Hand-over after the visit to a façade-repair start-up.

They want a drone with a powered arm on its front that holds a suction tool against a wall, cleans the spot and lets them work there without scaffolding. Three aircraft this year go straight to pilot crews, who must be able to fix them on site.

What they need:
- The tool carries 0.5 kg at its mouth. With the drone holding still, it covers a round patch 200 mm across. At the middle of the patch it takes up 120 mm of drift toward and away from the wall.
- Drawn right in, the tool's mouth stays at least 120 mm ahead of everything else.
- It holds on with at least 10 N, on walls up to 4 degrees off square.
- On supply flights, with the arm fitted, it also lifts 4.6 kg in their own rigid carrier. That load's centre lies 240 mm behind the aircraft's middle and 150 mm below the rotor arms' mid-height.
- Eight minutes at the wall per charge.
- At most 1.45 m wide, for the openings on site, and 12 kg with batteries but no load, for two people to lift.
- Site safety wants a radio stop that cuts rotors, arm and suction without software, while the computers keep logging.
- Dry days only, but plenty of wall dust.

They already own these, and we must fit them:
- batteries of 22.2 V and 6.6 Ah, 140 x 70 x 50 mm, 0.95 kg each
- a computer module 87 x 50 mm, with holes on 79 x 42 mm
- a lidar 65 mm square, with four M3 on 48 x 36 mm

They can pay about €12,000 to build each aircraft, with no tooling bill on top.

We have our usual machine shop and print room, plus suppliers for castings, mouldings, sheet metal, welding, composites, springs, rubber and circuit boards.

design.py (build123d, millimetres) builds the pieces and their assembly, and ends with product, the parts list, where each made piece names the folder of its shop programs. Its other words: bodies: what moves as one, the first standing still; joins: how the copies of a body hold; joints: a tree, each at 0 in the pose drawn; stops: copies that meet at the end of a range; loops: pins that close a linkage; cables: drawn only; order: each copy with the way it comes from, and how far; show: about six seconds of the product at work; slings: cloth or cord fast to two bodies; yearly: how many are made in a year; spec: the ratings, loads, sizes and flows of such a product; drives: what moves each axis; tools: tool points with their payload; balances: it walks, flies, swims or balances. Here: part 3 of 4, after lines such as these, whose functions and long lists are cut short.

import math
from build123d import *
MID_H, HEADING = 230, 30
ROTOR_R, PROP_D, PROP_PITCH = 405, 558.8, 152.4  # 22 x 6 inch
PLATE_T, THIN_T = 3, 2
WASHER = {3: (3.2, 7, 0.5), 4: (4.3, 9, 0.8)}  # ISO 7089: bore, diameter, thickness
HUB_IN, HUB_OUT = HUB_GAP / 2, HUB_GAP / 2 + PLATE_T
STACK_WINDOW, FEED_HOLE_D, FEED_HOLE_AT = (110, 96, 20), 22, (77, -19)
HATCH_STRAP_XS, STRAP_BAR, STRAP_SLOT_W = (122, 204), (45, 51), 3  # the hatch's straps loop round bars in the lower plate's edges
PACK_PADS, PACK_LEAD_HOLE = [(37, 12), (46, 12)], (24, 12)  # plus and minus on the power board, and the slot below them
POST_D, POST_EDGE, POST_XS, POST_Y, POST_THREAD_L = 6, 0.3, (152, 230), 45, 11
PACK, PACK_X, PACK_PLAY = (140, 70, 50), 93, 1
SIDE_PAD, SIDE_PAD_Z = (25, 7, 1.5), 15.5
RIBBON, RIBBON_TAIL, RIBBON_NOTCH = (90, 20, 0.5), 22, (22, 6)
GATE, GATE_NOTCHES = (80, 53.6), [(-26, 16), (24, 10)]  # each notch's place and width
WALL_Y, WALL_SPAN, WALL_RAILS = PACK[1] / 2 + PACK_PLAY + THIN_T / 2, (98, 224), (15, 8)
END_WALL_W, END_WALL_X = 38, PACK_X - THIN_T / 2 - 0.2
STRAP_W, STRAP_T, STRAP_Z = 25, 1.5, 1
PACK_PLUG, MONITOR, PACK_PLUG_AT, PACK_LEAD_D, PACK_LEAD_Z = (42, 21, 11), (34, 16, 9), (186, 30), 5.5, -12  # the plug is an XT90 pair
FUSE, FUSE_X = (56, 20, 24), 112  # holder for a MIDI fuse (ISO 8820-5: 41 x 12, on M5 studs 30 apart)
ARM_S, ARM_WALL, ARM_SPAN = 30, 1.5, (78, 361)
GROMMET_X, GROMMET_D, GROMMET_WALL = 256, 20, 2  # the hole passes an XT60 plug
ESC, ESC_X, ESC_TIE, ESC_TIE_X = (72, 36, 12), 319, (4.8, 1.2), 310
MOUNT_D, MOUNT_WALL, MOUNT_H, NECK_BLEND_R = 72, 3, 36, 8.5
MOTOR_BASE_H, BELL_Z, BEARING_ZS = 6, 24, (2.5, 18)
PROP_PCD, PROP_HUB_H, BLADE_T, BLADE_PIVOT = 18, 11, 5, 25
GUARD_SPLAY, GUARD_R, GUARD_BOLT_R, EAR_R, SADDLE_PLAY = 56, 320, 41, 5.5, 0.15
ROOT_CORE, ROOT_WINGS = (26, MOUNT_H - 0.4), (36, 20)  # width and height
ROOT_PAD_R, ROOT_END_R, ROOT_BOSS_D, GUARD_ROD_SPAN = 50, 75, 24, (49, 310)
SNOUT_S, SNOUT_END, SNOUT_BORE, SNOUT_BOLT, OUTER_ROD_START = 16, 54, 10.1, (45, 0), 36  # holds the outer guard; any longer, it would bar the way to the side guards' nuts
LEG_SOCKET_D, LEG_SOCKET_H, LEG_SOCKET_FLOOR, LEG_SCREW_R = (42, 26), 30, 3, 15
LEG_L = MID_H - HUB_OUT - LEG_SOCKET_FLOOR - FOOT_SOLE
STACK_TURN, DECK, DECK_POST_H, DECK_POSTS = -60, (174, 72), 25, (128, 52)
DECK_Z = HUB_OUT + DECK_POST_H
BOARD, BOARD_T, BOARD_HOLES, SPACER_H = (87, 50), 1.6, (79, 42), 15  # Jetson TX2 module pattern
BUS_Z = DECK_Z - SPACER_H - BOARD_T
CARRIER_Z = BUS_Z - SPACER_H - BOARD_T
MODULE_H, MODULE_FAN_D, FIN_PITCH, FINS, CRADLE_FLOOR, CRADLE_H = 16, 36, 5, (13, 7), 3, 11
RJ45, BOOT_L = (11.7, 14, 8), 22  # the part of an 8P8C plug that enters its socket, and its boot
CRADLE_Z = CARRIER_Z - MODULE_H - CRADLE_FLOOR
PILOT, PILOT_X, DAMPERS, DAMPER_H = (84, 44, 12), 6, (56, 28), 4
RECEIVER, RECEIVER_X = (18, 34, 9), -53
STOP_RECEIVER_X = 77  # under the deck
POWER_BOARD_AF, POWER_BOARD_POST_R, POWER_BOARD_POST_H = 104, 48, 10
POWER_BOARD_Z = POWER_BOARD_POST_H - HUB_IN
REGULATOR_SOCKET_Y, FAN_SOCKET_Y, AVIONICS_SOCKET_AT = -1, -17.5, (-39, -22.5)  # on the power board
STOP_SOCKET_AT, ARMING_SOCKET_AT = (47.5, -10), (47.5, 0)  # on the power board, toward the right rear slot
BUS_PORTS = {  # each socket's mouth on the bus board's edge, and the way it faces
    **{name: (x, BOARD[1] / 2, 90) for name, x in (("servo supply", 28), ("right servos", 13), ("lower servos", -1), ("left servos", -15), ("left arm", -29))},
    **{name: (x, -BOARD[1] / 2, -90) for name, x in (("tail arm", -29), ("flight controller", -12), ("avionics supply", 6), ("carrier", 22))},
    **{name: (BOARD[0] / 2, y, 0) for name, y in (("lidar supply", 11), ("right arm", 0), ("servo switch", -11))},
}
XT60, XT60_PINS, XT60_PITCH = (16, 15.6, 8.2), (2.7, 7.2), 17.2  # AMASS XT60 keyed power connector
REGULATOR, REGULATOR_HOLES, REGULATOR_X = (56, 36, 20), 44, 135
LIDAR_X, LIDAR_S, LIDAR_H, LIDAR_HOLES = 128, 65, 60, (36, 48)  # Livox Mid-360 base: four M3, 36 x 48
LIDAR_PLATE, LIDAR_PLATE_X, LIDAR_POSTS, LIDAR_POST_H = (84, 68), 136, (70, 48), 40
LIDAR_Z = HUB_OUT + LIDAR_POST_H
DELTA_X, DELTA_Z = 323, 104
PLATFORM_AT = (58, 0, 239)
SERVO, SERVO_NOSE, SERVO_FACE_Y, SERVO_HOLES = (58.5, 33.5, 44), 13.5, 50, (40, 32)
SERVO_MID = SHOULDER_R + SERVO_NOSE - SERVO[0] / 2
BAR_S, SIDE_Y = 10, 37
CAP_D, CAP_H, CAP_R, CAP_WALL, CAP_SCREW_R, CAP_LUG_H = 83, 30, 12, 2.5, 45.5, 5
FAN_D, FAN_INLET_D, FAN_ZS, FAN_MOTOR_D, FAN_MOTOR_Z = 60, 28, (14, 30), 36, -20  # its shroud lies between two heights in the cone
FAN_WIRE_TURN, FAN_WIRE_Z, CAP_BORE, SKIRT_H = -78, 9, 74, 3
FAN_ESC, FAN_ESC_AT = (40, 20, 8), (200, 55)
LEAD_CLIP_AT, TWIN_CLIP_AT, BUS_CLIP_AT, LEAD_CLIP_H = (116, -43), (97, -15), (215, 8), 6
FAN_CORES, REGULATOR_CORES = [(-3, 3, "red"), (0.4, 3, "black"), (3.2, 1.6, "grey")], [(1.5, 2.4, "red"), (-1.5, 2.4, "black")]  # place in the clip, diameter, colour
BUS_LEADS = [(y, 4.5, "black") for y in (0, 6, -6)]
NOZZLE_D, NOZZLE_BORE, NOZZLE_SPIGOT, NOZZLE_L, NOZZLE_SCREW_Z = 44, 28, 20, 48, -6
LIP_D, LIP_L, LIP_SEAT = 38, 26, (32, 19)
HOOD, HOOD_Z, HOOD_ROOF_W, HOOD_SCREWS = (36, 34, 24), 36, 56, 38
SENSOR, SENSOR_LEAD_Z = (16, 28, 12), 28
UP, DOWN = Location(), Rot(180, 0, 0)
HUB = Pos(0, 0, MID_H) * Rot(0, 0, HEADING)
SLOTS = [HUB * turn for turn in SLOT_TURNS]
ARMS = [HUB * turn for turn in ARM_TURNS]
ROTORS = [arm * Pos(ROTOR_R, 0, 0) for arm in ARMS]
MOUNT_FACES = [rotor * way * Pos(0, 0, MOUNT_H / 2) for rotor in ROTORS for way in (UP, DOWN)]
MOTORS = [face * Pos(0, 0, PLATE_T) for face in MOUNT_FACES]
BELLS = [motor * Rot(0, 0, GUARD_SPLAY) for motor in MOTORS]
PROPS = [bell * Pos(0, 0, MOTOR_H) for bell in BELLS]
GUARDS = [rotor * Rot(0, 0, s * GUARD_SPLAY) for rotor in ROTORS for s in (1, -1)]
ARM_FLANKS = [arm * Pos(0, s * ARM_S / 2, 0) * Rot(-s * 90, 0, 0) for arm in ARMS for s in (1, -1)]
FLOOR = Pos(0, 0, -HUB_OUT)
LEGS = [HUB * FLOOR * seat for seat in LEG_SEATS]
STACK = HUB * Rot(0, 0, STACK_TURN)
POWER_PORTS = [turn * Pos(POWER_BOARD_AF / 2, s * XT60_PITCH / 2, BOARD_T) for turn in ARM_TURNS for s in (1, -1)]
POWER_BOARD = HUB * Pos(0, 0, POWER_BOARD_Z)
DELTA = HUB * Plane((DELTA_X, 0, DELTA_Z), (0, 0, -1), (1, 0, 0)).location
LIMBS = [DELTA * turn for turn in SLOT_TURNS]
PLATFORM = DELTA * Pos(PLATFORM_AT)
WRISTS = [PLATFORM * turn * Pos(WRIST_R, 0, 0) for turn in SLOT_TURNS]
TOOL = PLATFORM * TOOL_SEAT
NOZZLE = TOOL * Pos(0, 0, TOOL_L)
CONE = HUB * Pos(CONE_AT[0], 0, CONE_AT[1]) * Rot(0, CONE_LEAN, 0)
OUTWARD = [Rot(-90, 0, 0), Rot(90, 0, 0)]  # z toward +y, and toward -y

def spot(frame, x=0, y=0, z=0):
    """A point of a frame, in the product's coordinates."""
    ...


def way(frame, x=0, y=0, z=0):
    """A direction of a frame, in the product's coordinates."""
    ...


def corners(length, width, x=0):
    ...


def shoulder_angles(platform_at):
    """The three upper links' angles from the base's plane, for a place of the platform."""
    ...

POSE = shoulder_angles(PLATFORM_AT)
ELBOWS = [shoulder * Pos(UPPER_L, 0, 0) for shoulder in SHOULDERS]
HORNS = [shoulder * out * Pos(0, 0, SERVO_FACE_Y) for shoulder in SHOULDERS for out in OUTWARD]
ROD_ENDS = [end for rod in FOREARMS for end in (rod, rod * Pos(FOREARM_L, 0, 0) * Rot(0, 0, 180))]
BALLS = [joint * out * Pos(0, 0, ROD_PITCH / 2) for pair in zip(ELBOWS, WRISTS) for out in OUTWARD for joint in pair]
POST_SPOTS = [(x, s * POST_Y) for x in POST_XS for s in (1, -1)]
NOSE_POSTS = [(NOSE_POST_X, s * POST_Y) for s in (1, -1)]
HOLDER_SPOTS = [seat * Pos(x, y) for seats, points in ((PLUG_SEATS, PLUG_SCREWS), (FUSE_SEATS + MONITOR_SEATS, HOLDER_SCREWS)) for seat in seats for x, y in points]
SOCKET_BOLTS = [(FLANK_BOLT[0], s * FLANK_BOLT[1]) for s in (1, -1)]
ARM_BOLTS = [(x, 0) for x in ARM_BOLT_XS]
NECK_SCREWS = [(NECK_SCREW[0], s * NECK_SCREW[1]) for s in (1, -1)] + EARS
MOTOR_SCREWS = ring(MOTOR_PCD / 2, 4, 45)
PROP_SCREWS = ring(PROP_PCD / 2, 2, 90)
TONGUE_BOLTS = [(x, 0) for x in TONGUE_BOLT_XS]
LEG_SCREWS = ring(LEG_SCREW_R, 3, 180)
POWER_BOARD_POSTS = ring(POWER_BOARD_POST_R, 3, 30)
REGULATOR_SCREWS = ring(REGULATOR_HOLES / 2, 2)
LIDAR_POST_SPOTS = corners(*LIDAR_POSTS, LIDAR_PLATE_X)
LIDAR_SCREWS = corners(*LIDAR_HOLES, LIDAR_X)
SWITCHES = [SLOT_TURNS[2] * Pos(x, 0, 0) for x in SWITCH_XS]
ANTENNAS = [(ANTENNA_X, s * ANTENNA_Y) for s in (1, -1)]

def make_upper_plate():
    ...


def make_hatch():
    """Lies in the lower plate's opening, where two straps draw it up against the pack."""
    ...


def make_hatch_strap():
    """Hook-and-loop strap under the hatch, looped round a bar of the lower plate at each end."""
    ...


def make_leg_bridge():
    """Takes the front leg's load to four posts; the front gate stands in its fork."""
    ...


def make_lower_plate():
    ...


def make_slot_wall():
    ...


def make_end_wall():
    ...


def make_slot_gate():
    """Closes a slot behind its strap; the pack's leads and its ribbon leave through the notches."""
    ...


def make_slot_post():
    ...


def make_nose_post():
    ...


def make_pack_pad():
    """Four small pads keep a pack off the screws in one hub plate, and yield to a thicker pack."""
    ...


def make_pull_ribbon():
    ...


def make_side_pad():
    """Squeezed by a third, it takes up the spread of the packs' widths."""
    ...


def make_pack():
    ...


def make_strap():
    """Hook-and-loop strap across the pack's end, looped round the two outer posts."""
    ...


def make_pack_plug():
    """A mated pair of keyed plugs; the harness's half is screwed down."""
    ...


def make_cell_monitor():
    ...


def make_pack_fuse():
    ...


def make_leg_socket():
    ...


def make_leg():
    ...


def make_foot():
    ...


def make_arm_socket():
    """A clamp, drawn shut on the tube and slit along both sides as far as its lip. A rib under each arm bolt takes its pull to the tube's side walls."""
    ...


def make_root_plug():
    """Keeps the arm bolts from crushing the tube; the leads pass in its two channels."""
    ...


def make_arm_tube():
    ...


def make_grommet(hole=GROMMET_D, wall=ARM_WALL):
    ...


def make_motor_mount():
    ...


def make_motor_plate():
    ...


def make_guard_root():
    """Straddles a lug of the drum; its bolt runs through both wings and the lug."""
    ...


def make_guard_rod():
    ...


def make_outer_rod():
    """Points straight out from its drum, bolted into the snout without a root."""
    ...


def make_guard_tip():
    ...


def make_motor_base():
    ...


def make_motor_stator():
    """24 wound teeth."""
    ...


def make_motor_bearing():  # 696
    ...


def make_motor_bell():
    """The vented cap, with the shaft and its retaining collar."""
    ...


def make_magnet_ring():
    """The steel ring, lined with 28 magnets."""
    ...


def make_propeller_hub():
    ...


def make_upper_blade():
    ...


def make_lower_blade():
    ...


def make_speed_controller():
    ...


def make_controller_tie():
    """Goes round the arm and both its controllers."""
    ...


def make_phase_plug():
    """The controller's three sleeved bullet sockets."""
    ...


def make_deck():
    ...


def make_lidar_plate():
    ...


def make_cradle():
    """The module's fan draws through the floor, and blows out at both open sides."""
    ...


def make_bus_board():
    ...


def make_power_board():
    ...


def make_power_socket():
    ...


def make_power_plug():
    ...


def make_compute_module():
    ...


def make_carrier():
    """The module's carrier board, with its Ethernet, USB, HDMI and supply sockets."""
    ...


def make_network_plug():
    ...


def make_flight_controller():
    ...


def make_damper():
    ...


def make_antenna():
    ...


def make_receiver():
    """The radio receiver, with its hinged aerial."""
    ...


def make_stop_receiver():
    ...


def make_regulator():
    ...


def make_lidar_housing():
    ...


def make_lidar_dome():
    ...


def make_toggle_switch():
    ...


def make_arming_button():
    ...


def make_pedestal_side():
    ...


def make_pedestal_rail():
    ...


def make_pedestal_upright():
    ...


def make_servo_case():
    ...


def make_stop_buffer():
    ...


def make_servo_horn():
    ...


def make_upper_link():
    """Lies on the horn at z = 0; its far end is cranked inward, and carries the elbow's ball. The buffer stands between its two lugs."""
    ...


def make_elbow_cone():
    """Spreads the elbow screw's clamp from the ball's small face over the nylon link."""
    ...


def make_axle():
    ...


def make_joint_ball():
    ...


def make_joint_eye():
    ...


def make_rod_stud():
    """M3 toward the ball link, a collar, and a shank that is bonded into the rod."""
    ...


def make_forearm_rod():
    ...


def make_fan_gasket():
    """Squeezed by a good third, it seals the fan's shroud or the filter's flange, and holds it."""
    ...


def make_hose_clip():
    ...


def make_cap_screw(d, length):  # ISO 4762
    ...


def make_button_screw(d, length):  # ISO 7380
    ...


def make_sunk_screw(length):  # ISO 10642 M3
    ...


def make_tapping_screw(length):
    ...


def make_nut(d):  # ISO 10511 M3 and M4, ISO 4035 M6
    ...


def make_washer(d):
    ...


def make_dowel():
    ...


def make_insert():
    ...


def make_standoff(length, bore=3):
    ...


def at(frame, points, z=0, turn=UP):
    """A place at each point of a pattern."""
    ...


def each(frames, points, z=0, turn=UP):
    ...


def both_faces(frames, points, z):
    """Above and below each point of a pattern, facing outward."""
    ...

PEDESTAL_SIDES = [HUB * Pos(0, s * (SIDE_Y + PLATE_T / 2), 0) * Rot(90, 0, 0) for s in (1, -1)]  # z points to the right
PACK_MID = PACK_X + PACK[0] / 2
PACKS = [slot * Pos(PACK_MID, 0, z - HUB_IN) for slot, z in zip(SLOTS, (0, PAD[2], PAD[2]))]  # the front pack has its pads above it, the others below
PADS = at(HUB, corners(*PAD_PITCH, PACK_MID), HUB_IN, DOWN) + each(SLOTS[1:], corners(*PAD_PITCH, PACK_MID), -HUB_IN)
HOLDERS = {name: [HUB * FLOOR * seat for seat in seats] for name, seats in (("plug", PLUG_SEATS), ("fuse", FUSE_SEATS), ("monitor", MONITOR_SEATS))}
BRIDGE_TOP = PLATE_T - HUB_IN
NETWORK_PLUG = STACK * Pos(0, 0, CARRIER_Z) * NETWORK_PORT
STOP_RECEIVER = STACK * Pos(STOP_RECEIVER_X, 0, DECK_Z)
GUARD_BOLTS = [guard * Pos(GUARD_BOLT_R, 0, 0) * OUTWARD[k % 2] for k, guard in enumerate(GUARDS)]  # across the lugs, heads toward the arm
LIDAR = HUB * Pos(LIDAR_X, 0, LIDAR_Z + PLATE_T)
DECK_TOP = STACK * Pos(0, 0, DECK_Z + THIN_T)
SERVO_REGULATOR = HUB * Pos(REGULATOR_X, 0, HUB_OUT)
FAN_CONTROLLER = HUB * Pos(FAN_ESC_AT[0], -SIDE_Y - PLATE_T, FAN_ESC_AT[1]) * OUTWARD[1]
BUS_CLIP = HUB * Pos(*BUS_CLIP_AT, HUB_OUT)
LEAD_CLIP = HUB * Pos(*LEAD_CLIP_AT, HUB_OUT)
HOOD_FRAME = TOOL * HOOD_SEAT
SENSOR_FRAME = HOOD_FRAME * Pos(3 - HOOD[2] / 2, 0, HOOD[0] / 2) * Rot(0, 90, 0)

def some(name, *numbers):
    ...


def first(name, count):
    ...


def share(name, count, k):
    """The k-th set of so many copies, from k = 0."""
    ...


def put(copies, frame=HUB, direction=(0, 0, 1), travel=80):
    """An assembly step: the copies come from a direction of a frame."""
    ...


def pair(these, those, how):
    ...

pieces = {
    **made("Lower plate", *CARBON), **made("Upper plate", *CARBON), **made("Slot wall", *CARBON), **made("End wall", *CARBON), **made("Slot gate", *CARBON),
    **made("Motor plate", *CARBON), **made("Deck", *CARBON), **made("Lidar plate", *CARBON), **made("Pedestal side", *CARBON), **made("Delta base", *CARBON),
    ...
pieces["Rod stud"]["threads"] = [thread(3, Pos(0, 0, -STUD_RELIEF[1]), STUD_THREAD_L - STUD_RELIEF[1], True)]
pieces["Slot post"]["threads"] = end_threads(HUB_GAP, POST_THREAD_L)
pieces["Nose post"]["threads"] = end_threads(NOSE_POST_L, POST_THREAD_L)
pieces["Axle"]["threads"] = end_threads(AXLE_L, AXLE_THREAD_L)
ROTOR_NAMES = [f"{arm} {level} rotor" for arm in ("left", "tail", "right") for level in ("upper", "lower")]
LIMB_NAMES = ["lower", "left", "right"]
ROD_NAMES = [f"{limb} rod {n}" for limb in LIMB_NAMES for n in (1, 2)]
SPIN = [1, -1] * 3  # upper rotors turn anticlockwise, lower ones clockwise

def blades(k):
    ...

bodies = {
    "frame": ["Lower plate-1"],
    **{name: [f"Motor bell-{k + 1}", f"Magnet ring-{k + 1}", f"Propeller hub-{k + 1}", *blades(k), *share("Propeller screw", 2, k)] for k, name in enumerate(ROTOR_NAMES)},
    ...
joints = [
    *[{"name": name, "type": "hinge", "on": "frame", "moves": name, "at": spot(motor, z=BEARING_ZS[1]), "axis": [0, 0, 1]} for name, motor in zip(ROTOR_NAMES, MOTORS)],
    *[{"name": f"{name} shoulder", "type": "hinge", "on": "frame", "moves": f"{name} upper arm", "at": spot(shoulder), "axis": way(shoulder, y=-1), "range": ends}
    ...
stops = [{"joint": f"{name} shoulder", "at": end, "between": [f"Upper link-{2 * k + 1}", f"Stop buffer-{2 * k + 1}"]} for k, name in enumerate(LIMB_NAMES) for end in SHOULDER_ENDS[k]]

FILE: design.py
loops = [{"between": [ROD_NAMES[k], "platform"], "type": "ball", "at": spot(BALLS[2 * k + 1]), "axis": way(WRISTS[k // 2], y=1)} for k in range(1, 6)]

drives = [
    *[{"joint": name, "by": [f"Motor stator-{k + 1}", f"Magnet ring-{k + 1}"], "rated": 1.0, "peak": 1.6, "speed": 31800} for k, name in enumerate(ROTOR_NAMES)],
    *[{"joint": f"{name} shoulder", "by": [f"Servo case-{2 * k + 1}", f"Servo horn-{2 * k + 1}"], "rated": 2.8, "peak": 6, "speed": 318} for k, name in enumerate(LIMB_NAMES)],
    {"joint": "fan", "by": ["Fan duct-1", "Fan rotor-1"], "rated": 0.02, "peak": 0.03, "speed": 480000},
]

joins = [
    *pair(first("Slot wall", 6) + first("End wall", 3), ["Lower plate-1"] * 9, "glue"),
    *pair(first("Pack pad", 12), ["Upper plate-1"] * 4 + ["Lower plate-1"] * 8, "glue"),
    *pair(first("Side pad", 6), first("Slot wall", 6), "glue"),
    *pair(first("Pull ribbon", 2), some("Pack", 2, 3), "glue"),
    # Double-sided tape holds the speed controllers and the receivers
    *[[controller, f"Arm tube-{k + 1}", "glue"] for k in range(3) for controller in share("Speed controller", 2, k)],
    *[[f"Controller tie-{k + 1}", controller, "tie"] for k in range(3) for controller in share("Speed controller", 2, k)],
    ["Receiver-1", "Deck-1", "glue"], ["Stop receiver-1", "Deck-1", "glue"], ["Fan controller-1", "Pedestal side-2", "glue"],
    *[[f"{name} clip-1", "Upper plate-1", "glue"] for name in ("Lead", "Twin", "Bus")],
    *pair(first("Damper", 4), ["Deck-1"] * 4, "glue"),
    *pair(first("Damper", 4), ["Flight controller-1"] * 4, "glue"),
    *[[f"Strap-{k + 1}", post, "tie"] for k, posts in enumerate((first("Nose post", 2), some("Slot post", 7, 8), some("Slot post", 11, 12))) for post in posts],
    *pair(first("Hatch strap", 2), ["Lower plate-1"] * 2, "tie"),
    # A socket's two flank bolts stay slack until its arm is in; then all four M4 are tightened to 1 N m
    *pair(first("Arm socket", 3), first("Arm tube", 3), "clamp"),
    *pair(first("Rail dowel", 2), first("Pedestal rail", 2), "press"),
    # The knurled inserts are melted in
    *[[insert, f"Leg socket-{k + 1}", "press"] for k in range(3) for insert in share("Leg insert", 3, k)],
    *pair(first("Tool insert", 3), ["Platform-1"] * 3, "press"),
    *pair(first("Cone insert", 2), ["Cone-1"] * 2, "press"),
    *pair(first("Leg", 3), first("Leg socket", 3), "glue"),
    *pair(first("Foot", 3), first("Leg", 3), "press"),
    *[[grommet, f"Arm tube-{k + 1}", "snap"] for k in range(3) for grommet in share("Grommet", 2, k)],
    ["Feed grommet-1", "Upper plate-1", "snap"],
    *pair(first("Guard rod", 6), first("Guard root", 6), "glue"),
    *pair(first("Guard tip", 9), first("Guard rod", 6) + first("Outer rod", 3), "glue"),
    *pair(first("Power socket", 6), ["Power board-1"] * 6, "solder"),
    *pair(first("Power plug", 6), first("Power socket", 6), "press"), ["Network plug-1", "Carrier board-1", "press"],  # plugged by hand and held by their sprung pins
    *[[stud, f"Forearm rod-{k + 1}", "glue"] for k in range(6) for stud in share("Rod stud", 2, k)],  # in a jig that sets the balls' distance and the eyes' plane
    *pair(share("Axle", 3, 1), ["Platform-1"] * 3, "glue"),
    ["Lip-1", "Nozzle-1", "glue"], ["Fan gasket-1", "Fan duct-1", "glue"],
    ["Hose-1", "Cone-1", "press"], ["Hose clip-1", "Hose-1", "clamp"], ["Hose-1", "Platform-1", "press"], ["Hose clip-2", "Hose-1", "clamp"],
]

BELOW, AHEAD, BEHIND = (0, 0, -1), (1, 0, 0), (-1, 0, 0)


def bolt_steps(name, numbers, travel=80, frame=HUB):
    """Through bolts along a frame's z axis, with a washer under each head and each nut."""
    washers = [some(f"{name} washer", *(2 * n - low for n in numbers)) for low in (1, 0)]
    return [put(washers[0], frame, travel=travel), put(some(f"{name} bolt", *numbers), frame, travel=travel), put(washers[1], frame, BELOW, travel), put(some(f"{name} nut", *numbers), frame, BELOW, travel)]


def motor_steps(k):
    """A motor on its round plate."""
    n, motor = k + 1, MOTORS[k]
    return {"group": f"motor {n}", "steps": [
        {"put": [f"Motor plate-{n}"]},
        put([f"Motor base-{n}", f"Motor stator-{n}", *share("Motor bearing", 2, k), f"Motor bell-{n}", f"Magnet ring-{n}"], motor),
        put(share("Motor screw", 4, k), motor, BELOW)]}


def arm_steps(k):
    """One arm, built on the bench."""
    n, arm = k + 1, ARMS[k]
    steps = [{"put": [f"Arm tube-{n}"]}, put([f"Motor mount-{n}"], arm, AHEAD), *bolt_steps("Tongue", (2 * k + 1, 2 * k + 2)), put([f"Root plug-{n}"], arm, BEHIND, 100)]
    for i in (2 * k, 2 * k + 1):
        steps += [put([f"Speed controller-{i + 1}", f"Phase plug-{i + 1}"], ARM_FLANKS[i]), put([f"Grommet-{i + 1}"], ARM_FLANKS[i]),
                  motor_steps(i), put([f"@motor {i + 1}"], MOTORS[i]), put(share("Neck screw", 4, i), MOTORS[i])]
    steps.append({"put": [f"Controller tie-{n}"], "in_place": "tied"})
    for i in (2 * k, 2 * k + 1):
        steps += [put([f"Guard root-{i + 1}"], GUARDS[i], AHEAD), *bolt_steps("Guard", [i + 1], 50, GUARD_BOLTS[i]),
                  put([f"Guard rod-{i + 1}"], GUARDS[i], AHEAD), put([f"Guard tip-{i + 1}"], GUARDS[i], AHEAD)]
    steps += [put([f"Outer rod-{n}"], ROTORS[k], AHEAD), *bolt_steps("Outer", [n], 50, ROTORS[k]), put([f"Guard tip-{n + 6}"], ROTORS[k], AHEAD)]
    return [{"group": f"arm {n}", "steps": steps}, put([f"@arm {n}"], arm, AHEAD, 200), *bolt_steps("Arm", (2 * k + 1, 2 * k + 2), 100)]


def leg_steps(k):
    n = k + 1
    return [{"group": f"leg socket {n}", "steps": [{"put": [f"Leg socket-{n}"]}, put(share("Leg insert", 3, k))]}, put([f"@leg socket {n}"], HUB, BELOW),
            put(share("Leg screw", 3, k - 1) if k else first("Bridge leg screw", 3))]


def pedestal_steps(k):
    n, s = k + 1, (1, -1)[k]
    steps = [{"put": [f"Pedestal rail-{n}"]}, put([f"Rail dowel-{n}"], HUB, BELOW), put([f"Pedestal side-{n}"], HUB, (0, -s, 0)), put(share("Rail side screw", 2, k), HUB, (0, -s, 0)),
             put([f"Pedestal upright-{n}"], HUB, (0, -s, 0)), put(share("Upright side screw", 2, k), HUB, (0, s, 0))]
    return [{"group": f"pedestal {n}", "steps": steps}, put([f"@pedestal {n}"], HUB, BEHIND), put(share("Base screw", 4, k), HUB, AHEAD)]


def rod_steps(k):
    n, steps = k + 1, []
    for i in (2 * k, 2 * k + 1):
        steps += [put([f"Rod stud-{i + 1}"], ROD_ENDS[i], BEHIND), put([f"Joint eye-{i + 1}", f"Joint ball-{i + 1}"], ROD_ENDS[i], BEHIND)]
    return [{"group": f"rod {n}", "steps": [{"put": [f"Forearm rod-{n}"]}, *steps]}, put([f"@rod {n}"], DELTA)]


def limb_steps(k):
    steps, both = [], (2 * k, 2 * k + 1)
    for i in both:
        steps += [put([f"Servo case-{i + 1}", f"Servo horn-{i + 1}"], DELTA), put(share("Servo screw", 4, i), DELTA, BELOW, 200),
                  put([f"Upper link-{i + 1}"], HORNS[i], travel=30), put(share("Horn screw", 4, i), HORNS[i], travel=20),
                  put([f"Stop buffer-{i + 1}"], HORNS[i], travel=20), put([f"Buffer screw-{i + 1}"], HORNS[i], travel=20), *rod_steps(i)]
    return [*steps, put([f"Axle-{k + 1}", *share("Elbow cone", 2, k)], ELBOWS[k], AHEAD), *[put([f"Elbow {name}-{i + 1}"], HORNS[i]) for i in both for name in ("washer", "screw")]]


power_board_steps = [{"put": ["Power board-1"]}, put(first("Power socket", 6))]
# Each arm's leads come with their plugs on, which a hand pushes home through the stack's window.
plug_steps = [{"put": [f"Power plug-{k + 1}"], "path": [list(way(POWER_BOARD * port, *heading) * run) for heading, run in ((AHEAD, 9), ((0, 0, 1), 14), (BEHIND, 35), ((0, 0, 1), 80))]} for k, port in enumerate(POWER_PORTS)]
lidar_steps = [{"put": ["Lidar plate-1"]}, put(first("Lidar standoff", 4), HUB, BELOW), put(first("Lidar plate screw", 4)), put(["Lidar housing-1", "Lidar dome-1"]), put(first("Lidar screw", 4), HUB, BELOW)]
lid_steps = [{"put": ["Upper plate-1"]}, put(["Feed grommet-1", "Lead clip-1", "Twin clip-1", "Bus clip-1"]), put(first("Deck standoff", 4)), put(first("Deck foot screw", 4), HUB, BELOW), put(["Servo regulator-1"]), put(first("Servo regulator screw", 2), HUB, BELOW),
             {"group": "lidar", "steps": lidar_steps}, put(["@lidar"]), put(first("Lidar foot screw", 4), HUB, BELOW),
             put(["Servo switch-1", "Arming button-1"], HUB, BELOW), put(first("Switch nut", 2)), put(first("Pack pad", 4), HUB, BELOW)]
stack_steps = [{"put": ["Deck-1"]}, put(first("Stack bolt", 4)), put(share("Stack spacer", 4, 0), HUB, BELOW), put(["Bus board-1"], HUB, BELOW), put(share("Stack spacer", 4, 1), HUB, BELOW),
               *[put([name], HUB, BELOW) for name in ("Carrier board-1", "Compute module-1", "Cradle-1")], put(first("Stack nut", 4), HUB, BELOW),
               put(first("Damper", 4)), put(["Flight controller-1"]), put(["Receiver-1"]), put(first("Antenna", 2)), put(first("Antenna nut", 2), HUB, BELOW),
               put(["Stop receiver-1"], HUB, BELOW), put(["Network plug-1"], STACK, (0, 1, 0))]
tool_steps = [{"put": ["Platform-1"]}, *[put([f"Axle-{k + 4}"], WRISTS[k], (0, 1, 0)) for k in range(3)], put(first("Tool insert", 3), TOOL),
              put(["Filter gasket-1"], TOOL), put(["Filter-1"], TOOL), put(["Tool body-1"], TOOL), put(first("Tool screw", 3), TOOL),
              {"group": "nozzle", "steps": [{"put": ["Nozzle-1"]}, put(["Nozzle seal-1"], TOOL, BELOW)]}, put(["@nozzle"], TOOL), put(["Nozzle screw-1"], TOOL, (0, 1, 0)), put(["Nozzle screw-2"], TOOL, (0, -1, 0)), put(["Lip-1"], TOOL),
              {"group": "sensor", "steps": [{"put": ["Sensor hood-1"]}, put(["Range sensor-1"], SENSOR_FRAME), put(["Sensor screw-1"], SENSOR_FRAME, BELOW)]},
              put(["@sensor"], HOOD_FRAME), put(first("Hood screw", 2), HOOD_FRAME)]
fan_steps = [{"put": ["Cone-1"]}, put(first("Cone insert", 2), DELTA), {"group": "fan unit", "steps": [{"put": ["Fan duct-1", "Fan rotor-1"]}, put(["Fan gasket-1"], CONE)]}, put(["@fan unit"], CONE, BELOW),
             put(["Cone cap-1"], CONE, BELOW), put(first("Cap screw", 3), CONE, BELOW)]
manipulator_steps = [{"put": ["Delta base-1"]}, *pedestal_steps(0), *pedestal_steps(1), *limb_steps(0), *limb_steps(1), *limb_steps(2), put(["Fan controller-1"], FAN_CONTROLLER),
                     {"group": "tool", "steps": tool_steps}, put(["@tool"], DELTA), *[put([f"Wrist screw-{k + 1}"], BALLS[2 * k + 1], travel=30) for k in range(6)]]
order = [
    {"put": ["Lower plate-1"]}, put(["Leg bridge-1"]), *leg_steps(0), *leg_steps(1), *leg_steps(2),
    put([copy for name in ("Pack plug", "Pack fuse", "Cell monitor") for copy in first(name, 3)], HUB, BELOW), put(first("Holder screw", 18)),
    put(first("Board standoff", 3)), put(first("Board foot screw", 3), HUB, BELOW),
    {"group": "power board", "steps": power_board_steps}, put(["@power board"]), put(first("Board screw", 3)),
    put(first("Slot post", 12) + first("Nose post", 2)), put(first("Lower post screw", 10) + first("Bridge post screw", 4), HUB, BELOW),
    put(first("Pack pad", 12)[4:]), put(first("Slot wall", 6) + first("End wall", 3)), put(first("Side pad", 6)), put(["Slot gate-1"]), put(first("Arm socket", 3)),
    {"group": "lid", "steps": lid_steps}, put(["@lid"]), put(first("Upper post screw", 8)), *bolt_steps("Socket", range(1, 7), 100),
    *arm_steps(0), *arm_steps(1), *arm_steps(2), *plug_steps,
    put(first("Leg", 3), HUB, BELOW), put(first("Foot", 3), HUB, BELOW),
    {"group": "stack", "steps": stack_steps}, put(["@stack"], travel=120), put(first("Deck screw", 4)),
    *[step for k in (1, 2) for step in ({"group": f"pack {k}", "steps": [{"put": [f"Pack-{k + 1}"]}, put([f"Pull ribbon-{k}"], HUB, BELOW)]}, put([f"@pack {k}"], SLOTS[k], AHEAD, 200))],
    *[put([f"Slot gate-{k + 1}"], SLOTS[k], AHEAD) for k in (1, 2)], {"put": first("Strap", 3), "in_place": "tied"},
    {"group": "manipulator", "steps": manipulator_steps}, {"put": ["@manipulator"], "path": [list(way(HUB, z=1) * 4), list(way(HUB, x=1) * 300)]}, put(first("Pedestal screw", 6)),
    {"group": "fan", "steps": fan_steps}, {"put": ["@fan"], "path": [list(way(HUB, x=-1) * 25), list(way(HUB, z=1) * 200)]}, put(first("Cone screw", 2), DELTA),
    put(["Hose clip-1"], CONE), put(["Hose clip-2"], DELTA, BELOW, 30), {"put": ["Hose-1"], "in_place": "threaded"},
    put(["Pack-1"], HUB, BELOW), put(["Hatch-1"], HUB, BELOW), {"put": first("Hatch strap", 2), "in_place": "tied"},
    *[step for k in range(6) for step in (put([f"Propeller hub-{k + 1}", *blades(k)], MOTORS[k], travel=25), put(share("Propeller screw", 2, k), MOTORS[k], travel=25))],
]


def bends(body, points, radius):
    """Points and headings along a run of straights with rounded corners."""
    legs = [b - a for a, b in zip(points, points[1:])]
    halves = [math.radians(a.get_angle(b)) / 2 for a, b in zip(legs, legs[1:])]
    tangents = [0, *map(math.tan, halves), 0]
    room = [0.98 * leg.length / max(a + b, 1e-6) for leg, a, b in zip(legs, tangents, tangents[1:])]  # the radius that each straight allows
    through = [(points[0], legs[0])]
    for k, (corner, before, after, half) in enumerate(zip(points[1:], legs, legs[1:], halves)):
        run = min(radius, *room[k:k + 2]) * math.tan(half)
        a, b = before.normalized(), after.normalized()
        if half > 0.01:
            crest = corner + (b - a).normalized() * run * math.tan(half / 2)
            through += [(corner - a * run, a), *[(crest, a + b)] * (half > 0.3), (corner + b * run, b)]
    return [[body, point, heading.normalized()] for point, heading in [*through, (points[-1], legs[-1])]]


def spots(frame, *points):
    return [spot(frame, *point) for point in points]


def lead(d, colour, points, bend=4):
    return {"d": d, "finish": f"{colour} rubber", "through": bends("frame", points, bend * d)}


def board_port(name, reach=12, depth=4):
    """Where a lead ends in its socket on the bus board, and a point straight out from there."""
    x, y, turn = BUS_PORTS[name]
    return spots(STACK * Pos(x, y, BUS_Z + BOARD_T + 3) * Rot(0, 0, turn), (-depth, 0, 0), (reach, 0, 0))


PORT_Z = POWER_BOARD_Z + BOARD_T + XT60[2] / 2
PLUG_END = POWER_BOARD_AF / 2 + 8
BOARD_TOP = POWER_BOARD_Z + BOARD_T


def main_lead(colour, points):
    return lead(PACK_LEAD_D, colour, points, 3)


def rise(slot, pad):
    """Up through the lower plate's slot to a pad of the power board."""
    return spots(slot, (*pad, -50), (*pad, POWER_BOARD_Z))


def unit_ends(frame, size, side=0):
    """Where leads meet a unit under the hub: at its outer and its inner end, each with a point straight out from there."""
    return [spots(frame, (s * size[0] / 2, side, -size[2] / 2), (s * (size[0] / 2 + reach), side, -size[2] / 2)) for s, reach in ((1, 8), (-1, 18))]

def pack_leads(k):
    """The pack's main pair to its plug and on to the power board, plus by way of the fuse, and its balance lead to the monitor."""
    slot, (main, _), (balance, _) = SLOTS[k], *GATE_NOTCHES
    (plus_in, plus_out), (minus_in, minus_out) = (unit_ends(HOLDERS["plug"][k], PACK_PLUG, s * PACK_LEAD_D) for s in ((-1, 1) if k else (1, -1)))
    (fuse_in, fuse_out), (monitor_in, _) = unit_ends(HOLDERS["fuse"][k], FUSE), unit_ends(HOLDERS["monitor"][k], MONITOR)
    plus_pad, minus_pad = (rise(slot, pad) for pad in PACK_PADS)
    if k:
        def loop(y):
            return spots(slot, (PACK_X + PACK[0], y, PACK_LEAD_Z), (PACK_X + PACK[0] + 18, y, PACK_LEAD_Z), (PACK_X + PACK[0] + 18, y * 1.15, -58))

        plus, minus, sense = loop(main - 3), loop(main + 3), loop(balance)
        link, back = [plus_out[0], fuse_in[0]], minus_out[:1] + spots(slot, (142, -14, -36), (100, -13, -38))
    else:  # the front pack lies the other way round, and its leads drop through the notches beside the end wall
        def drop(y, z):
            return spots(slot, (PACK_X, y, PACK_LEAD_Z), (PACK_X - 17, y, PACK_LEAD_Z), (PACK_X - 17, y, z))

        plus, minus, sense = drop(3 - main, -58), drop(-3 - main, -57), drop(-balance, -50) + spots(slot, (110, -40, -42))
        link = plus_out[:1] + spots(slot, (58, -81, -44), (24, -81, -44)) + fuse_in[:1]
        back = minus_out + spots(slot, (48, -73, -62), (43, -30, -56))
    return [main_lead("red", plus + plus_in[::-1]), main_lead("black", minus + minus_in[::-1]), lead(4.5, "red", sense + monitor_in[::-1], 3),
            main_lead("red", link), main_lead("red", fuse_out[:1 + bool(k)] + plus_pad), main_lead("black", back + minus_pad)]


def arm_leads(k, s):
    """Plus, minus and signal for one speed controller: through the root plug's channel, along the tube and out through the grommet."""
    arm, inner, outer, flank = ARMS[k], 6.6, 11, ARM_S / 2 + ESC[2] / 2

    def out(z):
        return spots(arm, (GROMMET_X - 7.5, s * inner, z), (GROMMET_X + 7, s * flank, z), (ESC_X - ESC[0] / 2, s * flank, z))

    near_core = spots(arm, (PLUG_END, s * 5.5, PORT_Z), (70, s * 5.5, PORT_Z), (84, s * inner, -4)) + out(-4)
    far_core = spots(arm, (PLUG_END, s * 12, PORT_Z), (66, s * 12, PORT_Z), (76, s * outer, -4), (160, s * outer, -4), (190, s * outer, 0), (220, s * inner, 0)) + out(0)
    socket, drop = (p + way(arm, y=s) * 1.2 for p in board_port(("left arm", "tail arm", "right arm")[k], (16, 16, 8)[k]))
    signal = [socket, drop, Vector(drop.X, drop.Y, MID_H + 4), spot(arm, 76, s * inner, 4), *out(4)]
    plus, minus = (near_core, far_core)[::s]
    return [lead(3.5, "red", plus), lead(3.5, "black", minus), lead(1.6, "grey", signal)]


def phase_leads(side):
    """From the controller's bullet sockets into the drum, and through a vent of the motor's plate to the windings."""
    x, y, foot = ESC_X + ESC[0] / 2 + 10 - ROTOR_R, ARM_S / 2 + ESC[2] * 0.7, MOUNT_H / 2 + PLATE_T + 8
    return [lead(2.8, colour, spots(side, (x, y, 6 * i), (x + 3, y, 6 * i), (-27, 25.5, 3.2 * i), (-12, 12, 3.2 * i), (10, 4 * i, 3), (23, 3.2 * i, 3), (23, 4.6 * i, foot)))
            for i, colour in zip((-1, 0, 1), ("orange", "red", "orange"))]


def servo_leads(k):
    """A bus lead over the regulator, through its clip and the base's window to one servo, and a link with the sync cores to its twin."""
    (lane, d, colour), limb, face = BUS_LEADS[k], LIMBS[k], SERVO_MID - SERVO[0] / 2
    y, window = BUS_CLIP_AT[1] + lane, (12, 18, -6)[k]
    run = board_port(f"{LIMB_NAMES[k]} servos", 8) + spots(HUB, (52, (17, 25, 8)[k], 44), (92, y, 58), (168, y, 58))
    run += spots(BUS_CLIP, (-18, lane, LEAD_CLIP_H), (18, lane, LEAD_CLIP_H)) + spots(HUB, (282, window, (84, 80, 78)[k]), (DELTA_X - 7, window, (84, 80, 78)[k]))
    run += spots(limb, *[(22, 16, -7)] * (k > 0), (face, 16, -7))
    return [lead(d, colour, run), lead(d, colour, spots(limb, (face, 16, 7), (face - 15, 16, 7), (face - 15, -16, 7), (face, -16, 7)))]


def feed_lead(d, colour, socket_y, rise_at, onward):
    """From a socket on the power board's front edge up through the feed grommet."""
    return lead(d, colour, spots(HUB, (POWER_BOARD_AF / 2 - 6, socket_y, BOARD_TOP + 2.6), (*rise_at, BOARD_TOP + 2.6), (*rise_at, HUB_OUT + LEAD_CLIP_H + 3)) + onward, 3)


def fan_supply(y, d, colour):
    x, flank, z = FAN_ESC_AT[0] - FAN_ESC[0] / 2, -SIDE_Y - PLATE_T - FAN_ESC[2] / 2, FAN_ESC_AT[1] - y
    onward = spots(LEAD_CLIP, (-22, y + 3, LEAD_CLIP_H + 2), (-6, y, LEAD_CLIP_H), (12, y, LEAD_CLIP_H)) + spots(HUB, (150, flank, z), (x, flank, z))
    return feed_lead(d, colour, FAN_SOCKET_Y - y, (FEED_HOLE_AT[0] - 1 + y, FEED_HOLE_AT[1] - 4), onward)


def regulator_supply(y, d, colour):
    lane, z = TWIN_CLIP_AT[1] + y, HUB_OUT + LEAD_CLIP_H
    return feed_lead(d, colour, REGULATOR_SOCKET_Y - 1.6 * y, (FEED_HOLE_AT[0], lane), spots(HUB, (TWIN_CLIP_AT[0] - 6, lane, z), (REGULATOR_X - REGULATOR[0] / 2, lane, z)))


def fan_lead(i, colour):
    hole = CONE * Rot(0, 0, FAN_WIRE_TURN)
    x, y, z = FAN_ESC_AT[0] + FAN_ESC[0] / 2, -SIDE_Y - PLATE_T - FAN_ESC[2] / 2, FAN_ESC_AT[1]
    return lead(2.3, colour, spots(hole, (FAN_MOTOR_D / 2, 2.5 * i, FAN_WIRE_Z), (54, 2.5 * i, FAN_WIRE_Z)) + spots(HUB, (260 + 2.5 * i, -55, 92), (x + 18 + i, y, z + 4 - 2.5 * i), (x, y, z - 2.5 * i)))


def sensor_lead():
    """From the last servo of the left bus, along the hose with slack, to the range sensor."""
    face = SERVO_MID - SERVO[0] / 2
    root = spots(LIMBS[1], (face, -16, -7), (face - 22, -16, -7), (face - 22, -16, 26)) + spots(HUB, (345, 32, 215), (380, 32, 262), (430, 32, 252))
    tip = spots(PLATFORM, (-80, 30, -50), (-66, 10, -5)) + spots(HOOD_FRAME, (-HOOD[2] / 2 - 22, 0, SENSOR_LEAD_Z), (6 - HOOD[2] / 2, 0, SENSOR_LEAD_Z))
    return {"d": 4.5, "finish": "black rubber", "through": bends("frame", root, 20) + bends("platform", tip, 20)}


# Rails
#   22.2 V: three 6600 mAh packs of 79 A each, through an XT90 plug, a 70 A fuse and 6 mm2 leads each, soldered to the power board.
#     Full thrust with fan and servos draws 169 A, 56 A a pack; all drives at their peak would draw 257 A, 86 A a pack, so each speed controller is set to stop at 32 A.
#     Two MOSFETs for each pack are the main switch; while it is open, they also keep the packs apart.
#     Comparators hold it open until the packs' voltages match, and have no say once it has closed.
#     So the arming button must be released before any pack is changed.
#     When the packs run low, the cell monitors sound and the flight controller lands.
#   12 V, 15 A: the servo regulator, behind the main switch and a 10 A fuse, on two 1.5 mm2 leads to the bus board, whose MOSFETs the servo switch opens.
#   12 V, 3 A: the power board's own converter, fed from the packs through diodes, so that the avionics and the stop receiver outlast a stop.
#   5 V, 1 A: the bus board's converter, for the flight controller, the receiver and the bus transceiver.
# Loads
#   Rotor motors, 40 A peak each: a speed controller each, on an XT60 pair and a signal lead; three phase leads.
#   Shoulder servos, 2 A each: own driver and encoder; each pair has a 5 A fuse and an RS-485 lead of 4 x 0.5 mm2.
#   Fan, 9 A: the fan controller, behind a 15 A fuse, on an MR30 plug with two 1.5 mm2 leads and a signal lead; three phase leads.
#   Lidar, 0.6 A: its cable forks at the M12 plug, Ethernet to the carrier board and 2 x 0.25 mm2 to a 12 V socket with a 2 A fuse on the bus board.
#   Range sensor: the end of the left servo bus, on the same size of lead.
#   Stop: the main switch's gate supply runs through the stop receiver's contact and the arming button, in series. Either one
#     cuts rotors, fan and servos without any software. The button is pressed only at rest; the flight controller starts the rotors later, by radio.
cables = [
    *[cable for k in range(3) for cable in pack_leads(k)],
    *[cable for k in range(3) for s in (1, -1) for cable in arm_leads(k, s)],
    *[cable for rotor in ROTORS for side in (UP, DOWN) for cable in phase_leads(rotor * side)],
    *[cable for k in range(3) for cable in servo_leads(k)],
    *[fan_lead(i, colour) for i, colour in zip((-1, 0, 1), ("black", "red", "yellow"))],
    *[regulator_supply(*core) for core in REGULATOR_CORES],
    *[fan_supply(*core) for core in FAN_CORES],
    *[lead(3, colour, [p + way(STACK, x=aside) * 2.5 for p in board_port("servo supply", depth=8)] + spots(HUB, (REGULATOR_X - REGULATOR[0] / 2, -6 - 2 * aside, 43))) for aside, colour in ((-1, "red"), (1, "black"))],
    lead(3, "red", board_port("avionics supply", 20) + spots(HUB, (*AVIONICS_SOCKET_AT, BOARD_TOP))),
    lead(3, "black", board_port("carrier") + spots(STACK, (BUS_PORTS["carrier"][0], -BOARD[1] / 2 - 12, CARRIER_Z + 2.5), (BUS_PORTS["carrier"][0], -BOARD[1] / 2, CARRIER_Z + 2.5))),
    *[lead(d, colour, [p + way(STACK, x=1) * aside for p in board_port("flight controller", 18)] + spots(DECK_TOP, (x, -43, 28), (x, -13, 28), (x, -13, DAMPER_H + PILOT[2] - 3)))
      for d, colour, aside, x in ((2, "red", -5.5, -17.5), (3, "grey", 3.5, -8.5))],
    lead(1.6, "red", spots(DECK_TOP, (RECEIVER_X + 5, 13, RECEIVER[2]), (RECEIVER_X + 5, 13, 24), (-26.5, 13, 24), (-26.5, 13, DAMPER_H + PILOT[2] - 3))),
    lead(1.6, "black", board_port("servo switch", 7) + spots(STACK, (50, -28, 4)) + spots(HUB * SWITCHES[0], (0, 0, 3), (0, 0, HUB_IN - 15))),
    lead(2, "black", spots(SLOTS[2], (*ARMING_SOCKET_AT, BOARD_TOP + 6), (*ARMING_SOCKET_AT, -2)) + spots(HUB * SWITCHES[1], (0, 0, -2), (0, 0, HUB_IN - 15)), 3),
    lead(3, "black", spots(SLOTS[2], (*STOP_SOCKET_AT, BOARD_TOP + 6), (*STOP_SOCKET_AT, 40)) + spots(STACK, (STOP_RECEIVER_X, -42, 46)) + spots(STOP_RECEIVER, (0, -RECEIVER[1] / 2, -5)), 3),
    *[lead(1.2, "black", spots(STACK, (x, y, DECK_Z - 6), (x, y, 36), (-52, y / 2, 36), (-36, y / 2, 36), (-36, y / 2, CARRIER_Z + BOARD_T))) for x, y in ANTENNAS],
    lead(4, "black", spots(LIDAR, (-LIDAR_S / 2 - 36, 0, 15)) + spots(HUB, (40, 0, 88), (40, 26, 88)) + spots(NETWORK_PLUG, (0, BOOT_L + 26, 61), (0, BOOT_L + 26, 0), (0, BOOT_L, 0)), 3),
    lead(2.4, "red", spots(LIDAR, (-LIDAR_S / 2 - 36, -3.5, 15), (-LIDAR_S / 2 - 50, -3.5, 15)) + spots(STACK, (55, 43, 72), (55, 43, 43)) + board_port("lidar supply")[::-1]),
    sensor_lead(),  # tied to the hose, whose bends it follows
]

TOOL_PATH = [(35, 0, 220), (40, 0, 310), (85, 30, 285), (-10, 45, 305), (-10, -45, 305), (85, -30, 285), PLATFORM_AT]
show = [{"move": {**{f"{name} shoulder": round(angle - rest, 1) for name, angle, rest in zip(LIMB_NAMES, shoulder_angles(place), POSE)},
                  **{name: 720 * (k + 1) * spin for name, spin in zip(ROTOR_NAMES, SPIN)}, "fan": 1080 * (k + 1)}, "seconds": 0.9, "steady": True} for k, place in enumerate(TOOL_PATH)]

product = {
    "name": "Coaxial tricopter with a delta manipulator",
    "yearly": 3,
    "pieces": pieces,
    "bodies": bodies,
    "joins": joins,
    "joints": joints,
    "stops": stops,
    "loops": loops,
    "slings": [["Hose-1", "frame", "platform"]],
    "drives": drives,
    "tools": [{"on": "Lip-1", "at": spot(NOZZLE, z=NOZZLE_L + LIP_L), "payload_kg": 0.5},
              {"on": "Lower plate-1", "at": spot(HUB, -240, 0, -150), "payload_kg": 4.6}],
    "balances": True,
    "cables": cables,
    "order": order,
    "show": show,
    "spec": {
        "grams": 11100,
        "volts": 22.2,
        # The fan draws 0.18 bar sealed; past the bleed hole 0.16 bar is left, which holds 13 N on the lip's 32 mm mouth.
        "flows": [{"of": "air", "bar": 0.18, "in": list(spot(NOZZLE, z=NOZZLE_L + LIP_L - 2)), "out": list(spot(CONE, 24, 0, 1 - CAP_H)), "bore": 5}],  # the grille's slots are 5.5 wide
    },
}

if __name__ == "__main__":
    slot_wall, end_wall, slot_post, pack_pad, pack, strap, pack_plug = make_slot_wall(), make_end_wall(), make_slot_post(), make_pack_pad(), make_pack(), make_strap(), make_pack_plug()
    slot_gate, leg_socket, leg, foot = make_slot_gate(), make_leg_socket(), make_leg(), make_foot()
    side_pad, nose_post, cell_monitor, pack_fuse, controller_tie, elbow_cone = make_side_pad(), make_nose_post(), make_cell_monitor(), make_pack_fuse(), make_controller_tie(), make_elbow_cone()
    arm_socket, root_plug, arm_tube, grommet, motor_mount, motor_plate = make_arm_socket(), make_root_plug(), make_arm_tube(), make_grommet(), make_motor_mount(), make_motor_plate()
    guard_root, guard_rod, guard_tip = make_guard_root(), make_guard_rod(), make_guard_tip()
    outer_rod, cap_3_25, snout_grip = make_outer_rod(), make_cap_screw(3, 25), SNOUT_S / 2 + WASHER[3][2]
    motor_base, motor_stator, motor_bearing, motor_bell, magnet_ring = make_motor_base(), make_motor_stator(), make_motor_bearing(), make_motor_bell(), make_magnet_ring()
    propeller_hub, upper_blade, lower_blade, speed_controller, phase_plug = make_propeller_hub(), make_upper_blade(), make_lower_blade(), make_speed_controller(), make_phase_plug()
    power_socket, power_plug, damper, antenna = make_power_socket(), make_power_plug(), make_damper(), make_antenna()
    pedestal_side, pedestal_rail, pedestal_upright = make_pedestal_side(), make_pedestal_rail(), make_pedestal_upright()
    servo_case, servo_horn, upper_link, axle = make_servo_case(), make_servo_horn(), make_upper_link(), make_axle()
    joint_ball, joint_eye, rod_stud, forearm_rod, hose_clip = make_joint_ball(), make_joint_eye(), make_rod_stud(), make_forearm_rod(), make_hose_clip()
    short_standoff, deck_standoff, lidar_standoff, spacer = make_standoff(POWER_BOARD_POST_H), make_standoff(DECK_POST_H), make_standoff(LIDAR_POST_H), make_standoff(SPACER_H, 3.2)
    cap_2_8, cap_3_8, cap_3_10, cap_3_16, cap_3_20, cap_3_35, cap_3_45, cap_3_60, cap_4_70 = (make_cap_screw(*size) for size in ((2.5, 8), (3, 8), (3, 10), (3, 16), (3, 20), (3, 35), (3, 45), (3, 60), (4, 70)))
    button_2_10, button_2_16, button_3_6, button_3_8, button_3_10, button_3_12, button_3_20, button_4_40 = (make_button_screw(*size) for size in ((2.5, 10), (2.5, 16), (3, 6), (3, 8), (3, 10), (3, 12), (3, 20), (4, 40)))
    sunk_8, sunk_12, tapping_9, tapping_13, nut_3, nut_4, nut_6, insert = make_sunk_screw(8), make_sunk_screw(12), make_tapping_screw(9.5), make_tapping_screw(13), make_nut(3), make_nut(4), make_nut(6), make_insert()
    washer_3, washer_4, dowel = make_washer(3), make_washer(4), make_dowel()
    hatch_strap, pull_ribbon, stop_buffer, gasket = make_hatch_strap(), make_pull_ribbon(), make_stop_buffer(), make_fan_gasket()
    hub_grip, tongue_grip, guard_grip = HUB_OUT + WASHER[4][2], ARM_S / 2 + WASHER[4][2], ROOT_WINGS[0] / 2 + WASHER[3][2]
    assembly = Compound(children=[
        HUB * Pos(0, 0, -HUB_OUT) * make_lower_plate(),  # Lower plate-1
        HUB * Pos(0, 0, HUB_IN) * make_upper_plate(),  # Upper plate-1
        *[place * slot_wall for place in each(SLOTS, [(0, WALL_Y), (0, -WALL_Y)], 0, Rot(90, 0, 0))],  # Slot wall
        *[slot * Pos(END_WALL_X, 0, 0) * Plane.YZ.location * end_wall for slot in SLOTS],  # End wall
        *[place * slot_post for place in at(HUB, POST_SPOTS[:2], -HUB_IN) + at(HUB, NOSE_POSTS, BRIDGE_TOP) + each(SLOTS[1:], POST_SPOTS, -HUB_IN)],  # Slot post
        *[place * nose_post for place in at(HUB, POST_SPOTS[2:], BRIDGE_TOP)],  # Nose post
        *[place * button_3_10 for place in at(HUB, POST_SPOTS[:2], -HUB_OUT, DOWN) + each(SLOTS[1:], POST_SPOTS, -HUB_OUT, DOWN)],  # Lower post screw
        HUB * Pos(0, 0, -HUB_IN) * make_leg_bridge(),  # Leg bridge-1
        *[place * button_3_12 for place in at(HUB, POST_SPOTS[2:] + NOSE_POSTS, -HUB_OUT, DOWN)],  # Bridge post screw
        *[place * button_3_12 for place in at(LEGS[0], LEG_SCREWS, 2 * PLATE_T)],  # Bridge leg screw
        HUB * FLOOR * make_hatch(),  # Hatch-1
        *[HUB * FLOOR * Pos(x, 0, 0) * hatch_strap for x in HATCH_STRAP_XS],  # Hatch strap
        *[place * button_3_10 for place in each(SLOTS[1:], POST_SPOTS, HUB_OUT)],  # Upper post screw
        *[place * pack_pad for place in PADS],  # Pack pad
        *[slot * Pos(PACK_MID, s * (WALL_Y - THIN_T / 2), SIDE_PAD_Z) * out * side_pad for slot in SLOTS for s, out in zip((1, -1), OUTWARD[::-1])],  # Side pad
        *[place * pack for place in PACKS],  # Pack
        *[place * Pos(PACK[0] / 2 + RIBBON_TAIL, 0, 0) * pull_ribbon for place in PACKS[1:]],  # Pull ribbon
        HUB * Pos(*FEED_HOLE_AT, HUB_OUT) * make_grommet(FEED_HOLE_D, PLATE_T),  # Feed grommet-1
        *[slot * Pos(POST_XS[1], 0, STRAP_Z) * strap for slot in SLOTS],  # Strap
        *[slot * Pos(PACK_X + PACK[0], 0, 0) * Plane.YZ.location * slot_gate for slot in SLOTS],  # Slot gate
        *[place * pack_plug for place in HOLDERS["plug"]],  # Pack plug
        *[place * cell_monitor for place in HOLDERS["monitor"]],  # Cell monitor
        *[place * pack_fuse for place in HOLDERS["fuse"]],  # Pack fuse
        *[HUB * Pos(0, 0, -HUB_IN) * place * sunk_8 for place in HOLDER_SPOTS],  # Holder screw
        *[place * leg_socket for place in LEGS],  # Leg socket
        *[place * insert for place in each(LEGS, LEG_SCREWS)],  # Leg insert
        *[place * sunk_8 for place in each(LEGS[1:], LEG_SCREWS, PLATE_T)],  # Leg screw
        *[place * Pos(0, 0, -LEG_SOCKET_FLOOR - LEG_L) * leg for place in LEGS],  # Leg
        *[place * Pos(0, 0, HUB_OUT - MID_H) * foot for place in LEGS],  # Foot
        *[arm * arm_socket for arm in ARMS],  # Arm socket
        *[place * cap_4_70 for place in each(ARMS, SOCKET_BOLTS, hub_grip)],  # Socket bolt
        *[place * washer_4 for place in both_faces(ARMS, SOCKET_BOLTS, HUB_OUT)],  # Socket washer
        *[place * nut_4 for place in each(ARMS, SOCKET_BOLTS, -hub_grip, DOWN)],  # Socket nut
        *[place * cap_4_70 for place in each(ARMS, ARM_BOLTS, hub_grip)],  # Arm bolt
        *[place * washer_4 for place in both_faces(ARMS, ARM_BOLTS, HUB_OUT)],  # Arm washer
        *[place * nut_4 for place in each(ARMS, ARM_BOLTS, -hub_grip, DOWN)],  # Arm nut
        *[arm * arm_tube for arm in ARMS],  # Arm tube
        *[arm * root_plug for arm in ARMS],  # Root plug
        *[flank * Pos(GROMMET_X, 0, 0) * grommet for flank in ARM_FLANKS],  # Grommet
        *[flank * Pos(ESC_X, 0, 0) * speed_controller for flank in ARM_FLANKS],  # Speed controller
        *[flank * Pos(ESC_X + ESC[0] / 2, 0, ESC[2] * 0.7) * phase_plug for flank in ARM_FLANKS],  # Phase plug
        *[arm * Pos(ESC_TIE_X, 0, 0) * controller_tie for arm in ARMS],  # Controller tie
        *[rotor * motor_mount for rotor in ROTORS],  # Motor mount
        *[place * button_4_40 for place in each(ROTORS, TONGUE_BOLTS, tongue_grip)],  # Tongue bolt
        *[place * washer_4 for place in both_faces(ROTORS, TONGUE_BOLTS, ARM_S / 2)],  # Tongue washer
        *[place * nut_4 for place in each(ROTORS, TONGUE_BOLTS, -tongue_grip, DOWN)],  # Tongue nut
        *[face * motor_plate for face in MOUNT_FACES],  # Motor plate
        *[place * button_3_10 for place in each(MOTORS, NECK_SCREWS)],  # Neck screw
        *[place * cap_3_8 for place in each(MOUNT_FACES, MOTOR_SCREWS, 0, DOWN)],  # Motor screw
        *[motor * motor_base for motor in MOTORS],  # Motor base
        *[motor * motor_stator for motor in MOTORS],  # Motor stator
        *[motor * Pos(0, 0, z) * motor_bearing for motor in MOTORS for z in BEARING_ZS],  # Motor bearing
        *[bell * motor_bell for bell in BELLS],  # Motor bell
        *[bell * magnet_ring for bell in BELLS],  # Magnet ring
        *[prop * propeller_hub for prop in PROPS],  # Propeller hub
        *[prop * Pos(0, 0, PROP_HUB_H / 2) * Rot(0, 0, a) * upper_blade for prop in PROPS[::2] for a in (0, 180)],  # Upper blade
        *[prop * Pos(0, 0, PROP_HUB_H / 2) * Rot(0, 0, a) * lower_blade for prop in PROPS[1::2] for a in (0, 180)],  # Lower blade
        *[place * cap_3_16 for place in each(PROPS, PROP_SCREWS, PROP_HUB_H)],  # Propeller screw
        *[guard * guard_root for guard in GUARDS],  # Guard root
        *[place * Pos(0, 0, guard_grip) * cap_3_45 for place in GUARD_BOLTS],  # Guard bolt
        *[place * washer_3 for place in both_faces(GUARD_BOLTS, [(0, 0)], ROOT_WINGS[0] / 2)],  # Guard washer
        *[place * DOWN * Pos(0, 0, guard_grip) * nut_3 for place in GUARD_BOLTS],  # Guard nut
        *[guard * Pos(GUARD_ROD_SPAN[0], 0, 0) * Rot(0, 90, 0) * guard_rod for guard in GUARDS],  # Guard rod
        *[guard * Pos(GUARD_R, 0, 0) * guard_tip for guard in GUARDS + ROTORS],  # Guard tip
        *[rotor * Pos(OUTER_ROD_START, 0, 0) * Rot(0, 90, 0) * outer_rod for rotor in ROTORS],  # Outer rod
        *[place * cap_3_25 for place in each(ROTORS, [SNOUT_BOLT], snout_grip)],  # Outer bolt
        *[place * washer_3 for place in both_faces(ROTORS, [SNOUT_BOLT], SNOUT_S / 2)],  # Outer washer
        *[place * nut_3 for place in each(ROTORS, [SNOUT_BOLT], -snout_grip, DOWN)],  # Outer nut
        POWER_BOARD * make_power_board(),  # Power board-1
        *[POWER_BOARD * port * power_socket for port in POWER_PORTS],  # Power socket
        *[POWER_BOARD * port * power_plug for port in POWER_PORTS],  # Power plug
        *[place * short_standoff for place in at(HUB, POWER_BOARD_POSTS, -HUB_IN)],  # Board standoff
        *[place * button_3_8 for place in at(HUB, POWER_BOARD_POSTS, -HUB_OUT, DOWN)],  # Board foot screw
        *[place * button_3_6 for place in at(POWER_BOARD, POWER_BOARD_POSTS, BOARD_T)],  # Board screw
        SERVO_REGULATOR * make_regulator(),  # Servo regulator-1
        *[place * sunk_8 for place in at(SERVO_REGULATOR, REGULATOR_SCREWS, -PLATE_T, DOWN)],  # Servo regulator screw
        *[place * deck_standoff for place in at(STACK, corners(*DECK_POSTS), HUB_OUT)],  # Deck standoff
        *[place * button_3_10 for place in at(STACK, corners(*DECK_POSTS), HUB_IN, DOWN)],  # Deck foot screw
        *[place * button_3_8 for place in at(DECK_TOP, corners(*DECK_POSTS))],  # Deck screw
        STACK * Pos(0, 0, DECK_Z) * make_deck(),  # Deck-1
        *[place * spacer for z in (BUS_Z, CARRIER_Z) for place in at(STACK, corners(*BOARD_HOLES), z + BOARD_T)],  # Stack spacer
        STACK * Pos(0, 0, BUS_Z) * make_bus_board(),  # Bus board-1
        STACK * Pos(0, 0, CARRIER_Z) * make_carrier(),  # Carrier board-1
        NETWORK_PLUG * make_network_plug(),  # Network plug-1
        STACK * Pos(0, 0, CARRIER_Z - MODULE_H) * make_compute_module(),  # Compute module-1
        STACK * Pos(0, 0, CRADLE_Z) * make_cradle(),  # Cradle-1
        *[place * cap_3_60 for place in at(DECK_TOP, corners(*BOARD_HOLES))],  # Stack bolt
        *[place * nut_3 for place in at(STACK, corners(*BOARD_HOLES), CRADLE_Z, DOWN)],  # Stack nut
        *[place * damper for place in at(DECK_TOP, corners(*DAMPERS, PILOT_X))],  # Damper
        DECK_TOP * Pos(PILOT_X, 0, DAMPER_H) * make_flight_controller(),  # Flight controller-1
        DECK_TOP * Pos(RECEIVER_X, 0, 0) * make_receiver(),  # Receiver-1
        STOP_RECEIVER * make_stop_receiver(),  # Stop receiver-1
        *[place * antenna for place in at(DECK_TOP, ANTENNAS)],  # Antenna
        *[place * nut_6 for place in at(STACK, ANTENNAS, DECK_Z, DOWN)],  # Antenna nut
        HUB * SWITCHES[0] * Pos(0, 0, HUB_IN) * make_toggle_switch(),  # Servo switch-1
        HUB * SWITCHES[1] * Pos(0, 0, HUB_IN) * make_arming_button(),  # Arming button-1
        *[HUB * place * Pos(0, 0, HUB_OUT) * nut_6 for place in SWITCHES],  # Switch nut
        *[place * lidar_standoff for place in at(HUB, LIDAR_POST_SPOTS, HUB_OUT)],  # Lidar standoff
        *[place * sunk_12 for place in at(HUB, LIDAR_POST_SPOTS, HUB_IN, DOWN)],  # Lidar foot screw
        HUB * Pos(0, 0, LIDAR_Z) * make_lidar_plate(),  # Lidar plate-1

        *[place * sunk_12 for place in at(HUB, LIDAR_POST_SPOTS, LIDAR_Z + PLATE_T)],  # Lidar plate screw
        LIDAR * make_lidar_housing(),  # Lidar housing-1
        LIDAR * make_lidar_dome(),  # Lidar dome-1
        *[place * button_3_6 for place in at(HUB, LIDAR_SCREWS, LIDAR_Z, DOWN)],  # Lidar screw
        *[side * pedestal_side for side in PEDESTAL_SIDES],  # Pedestal side
        *[HUB * Pos(0, s * POST_Y, HUB_OUT + BAR_S / 2) * pedestal_rail for s in (1, -1)],  # Pedestal rail
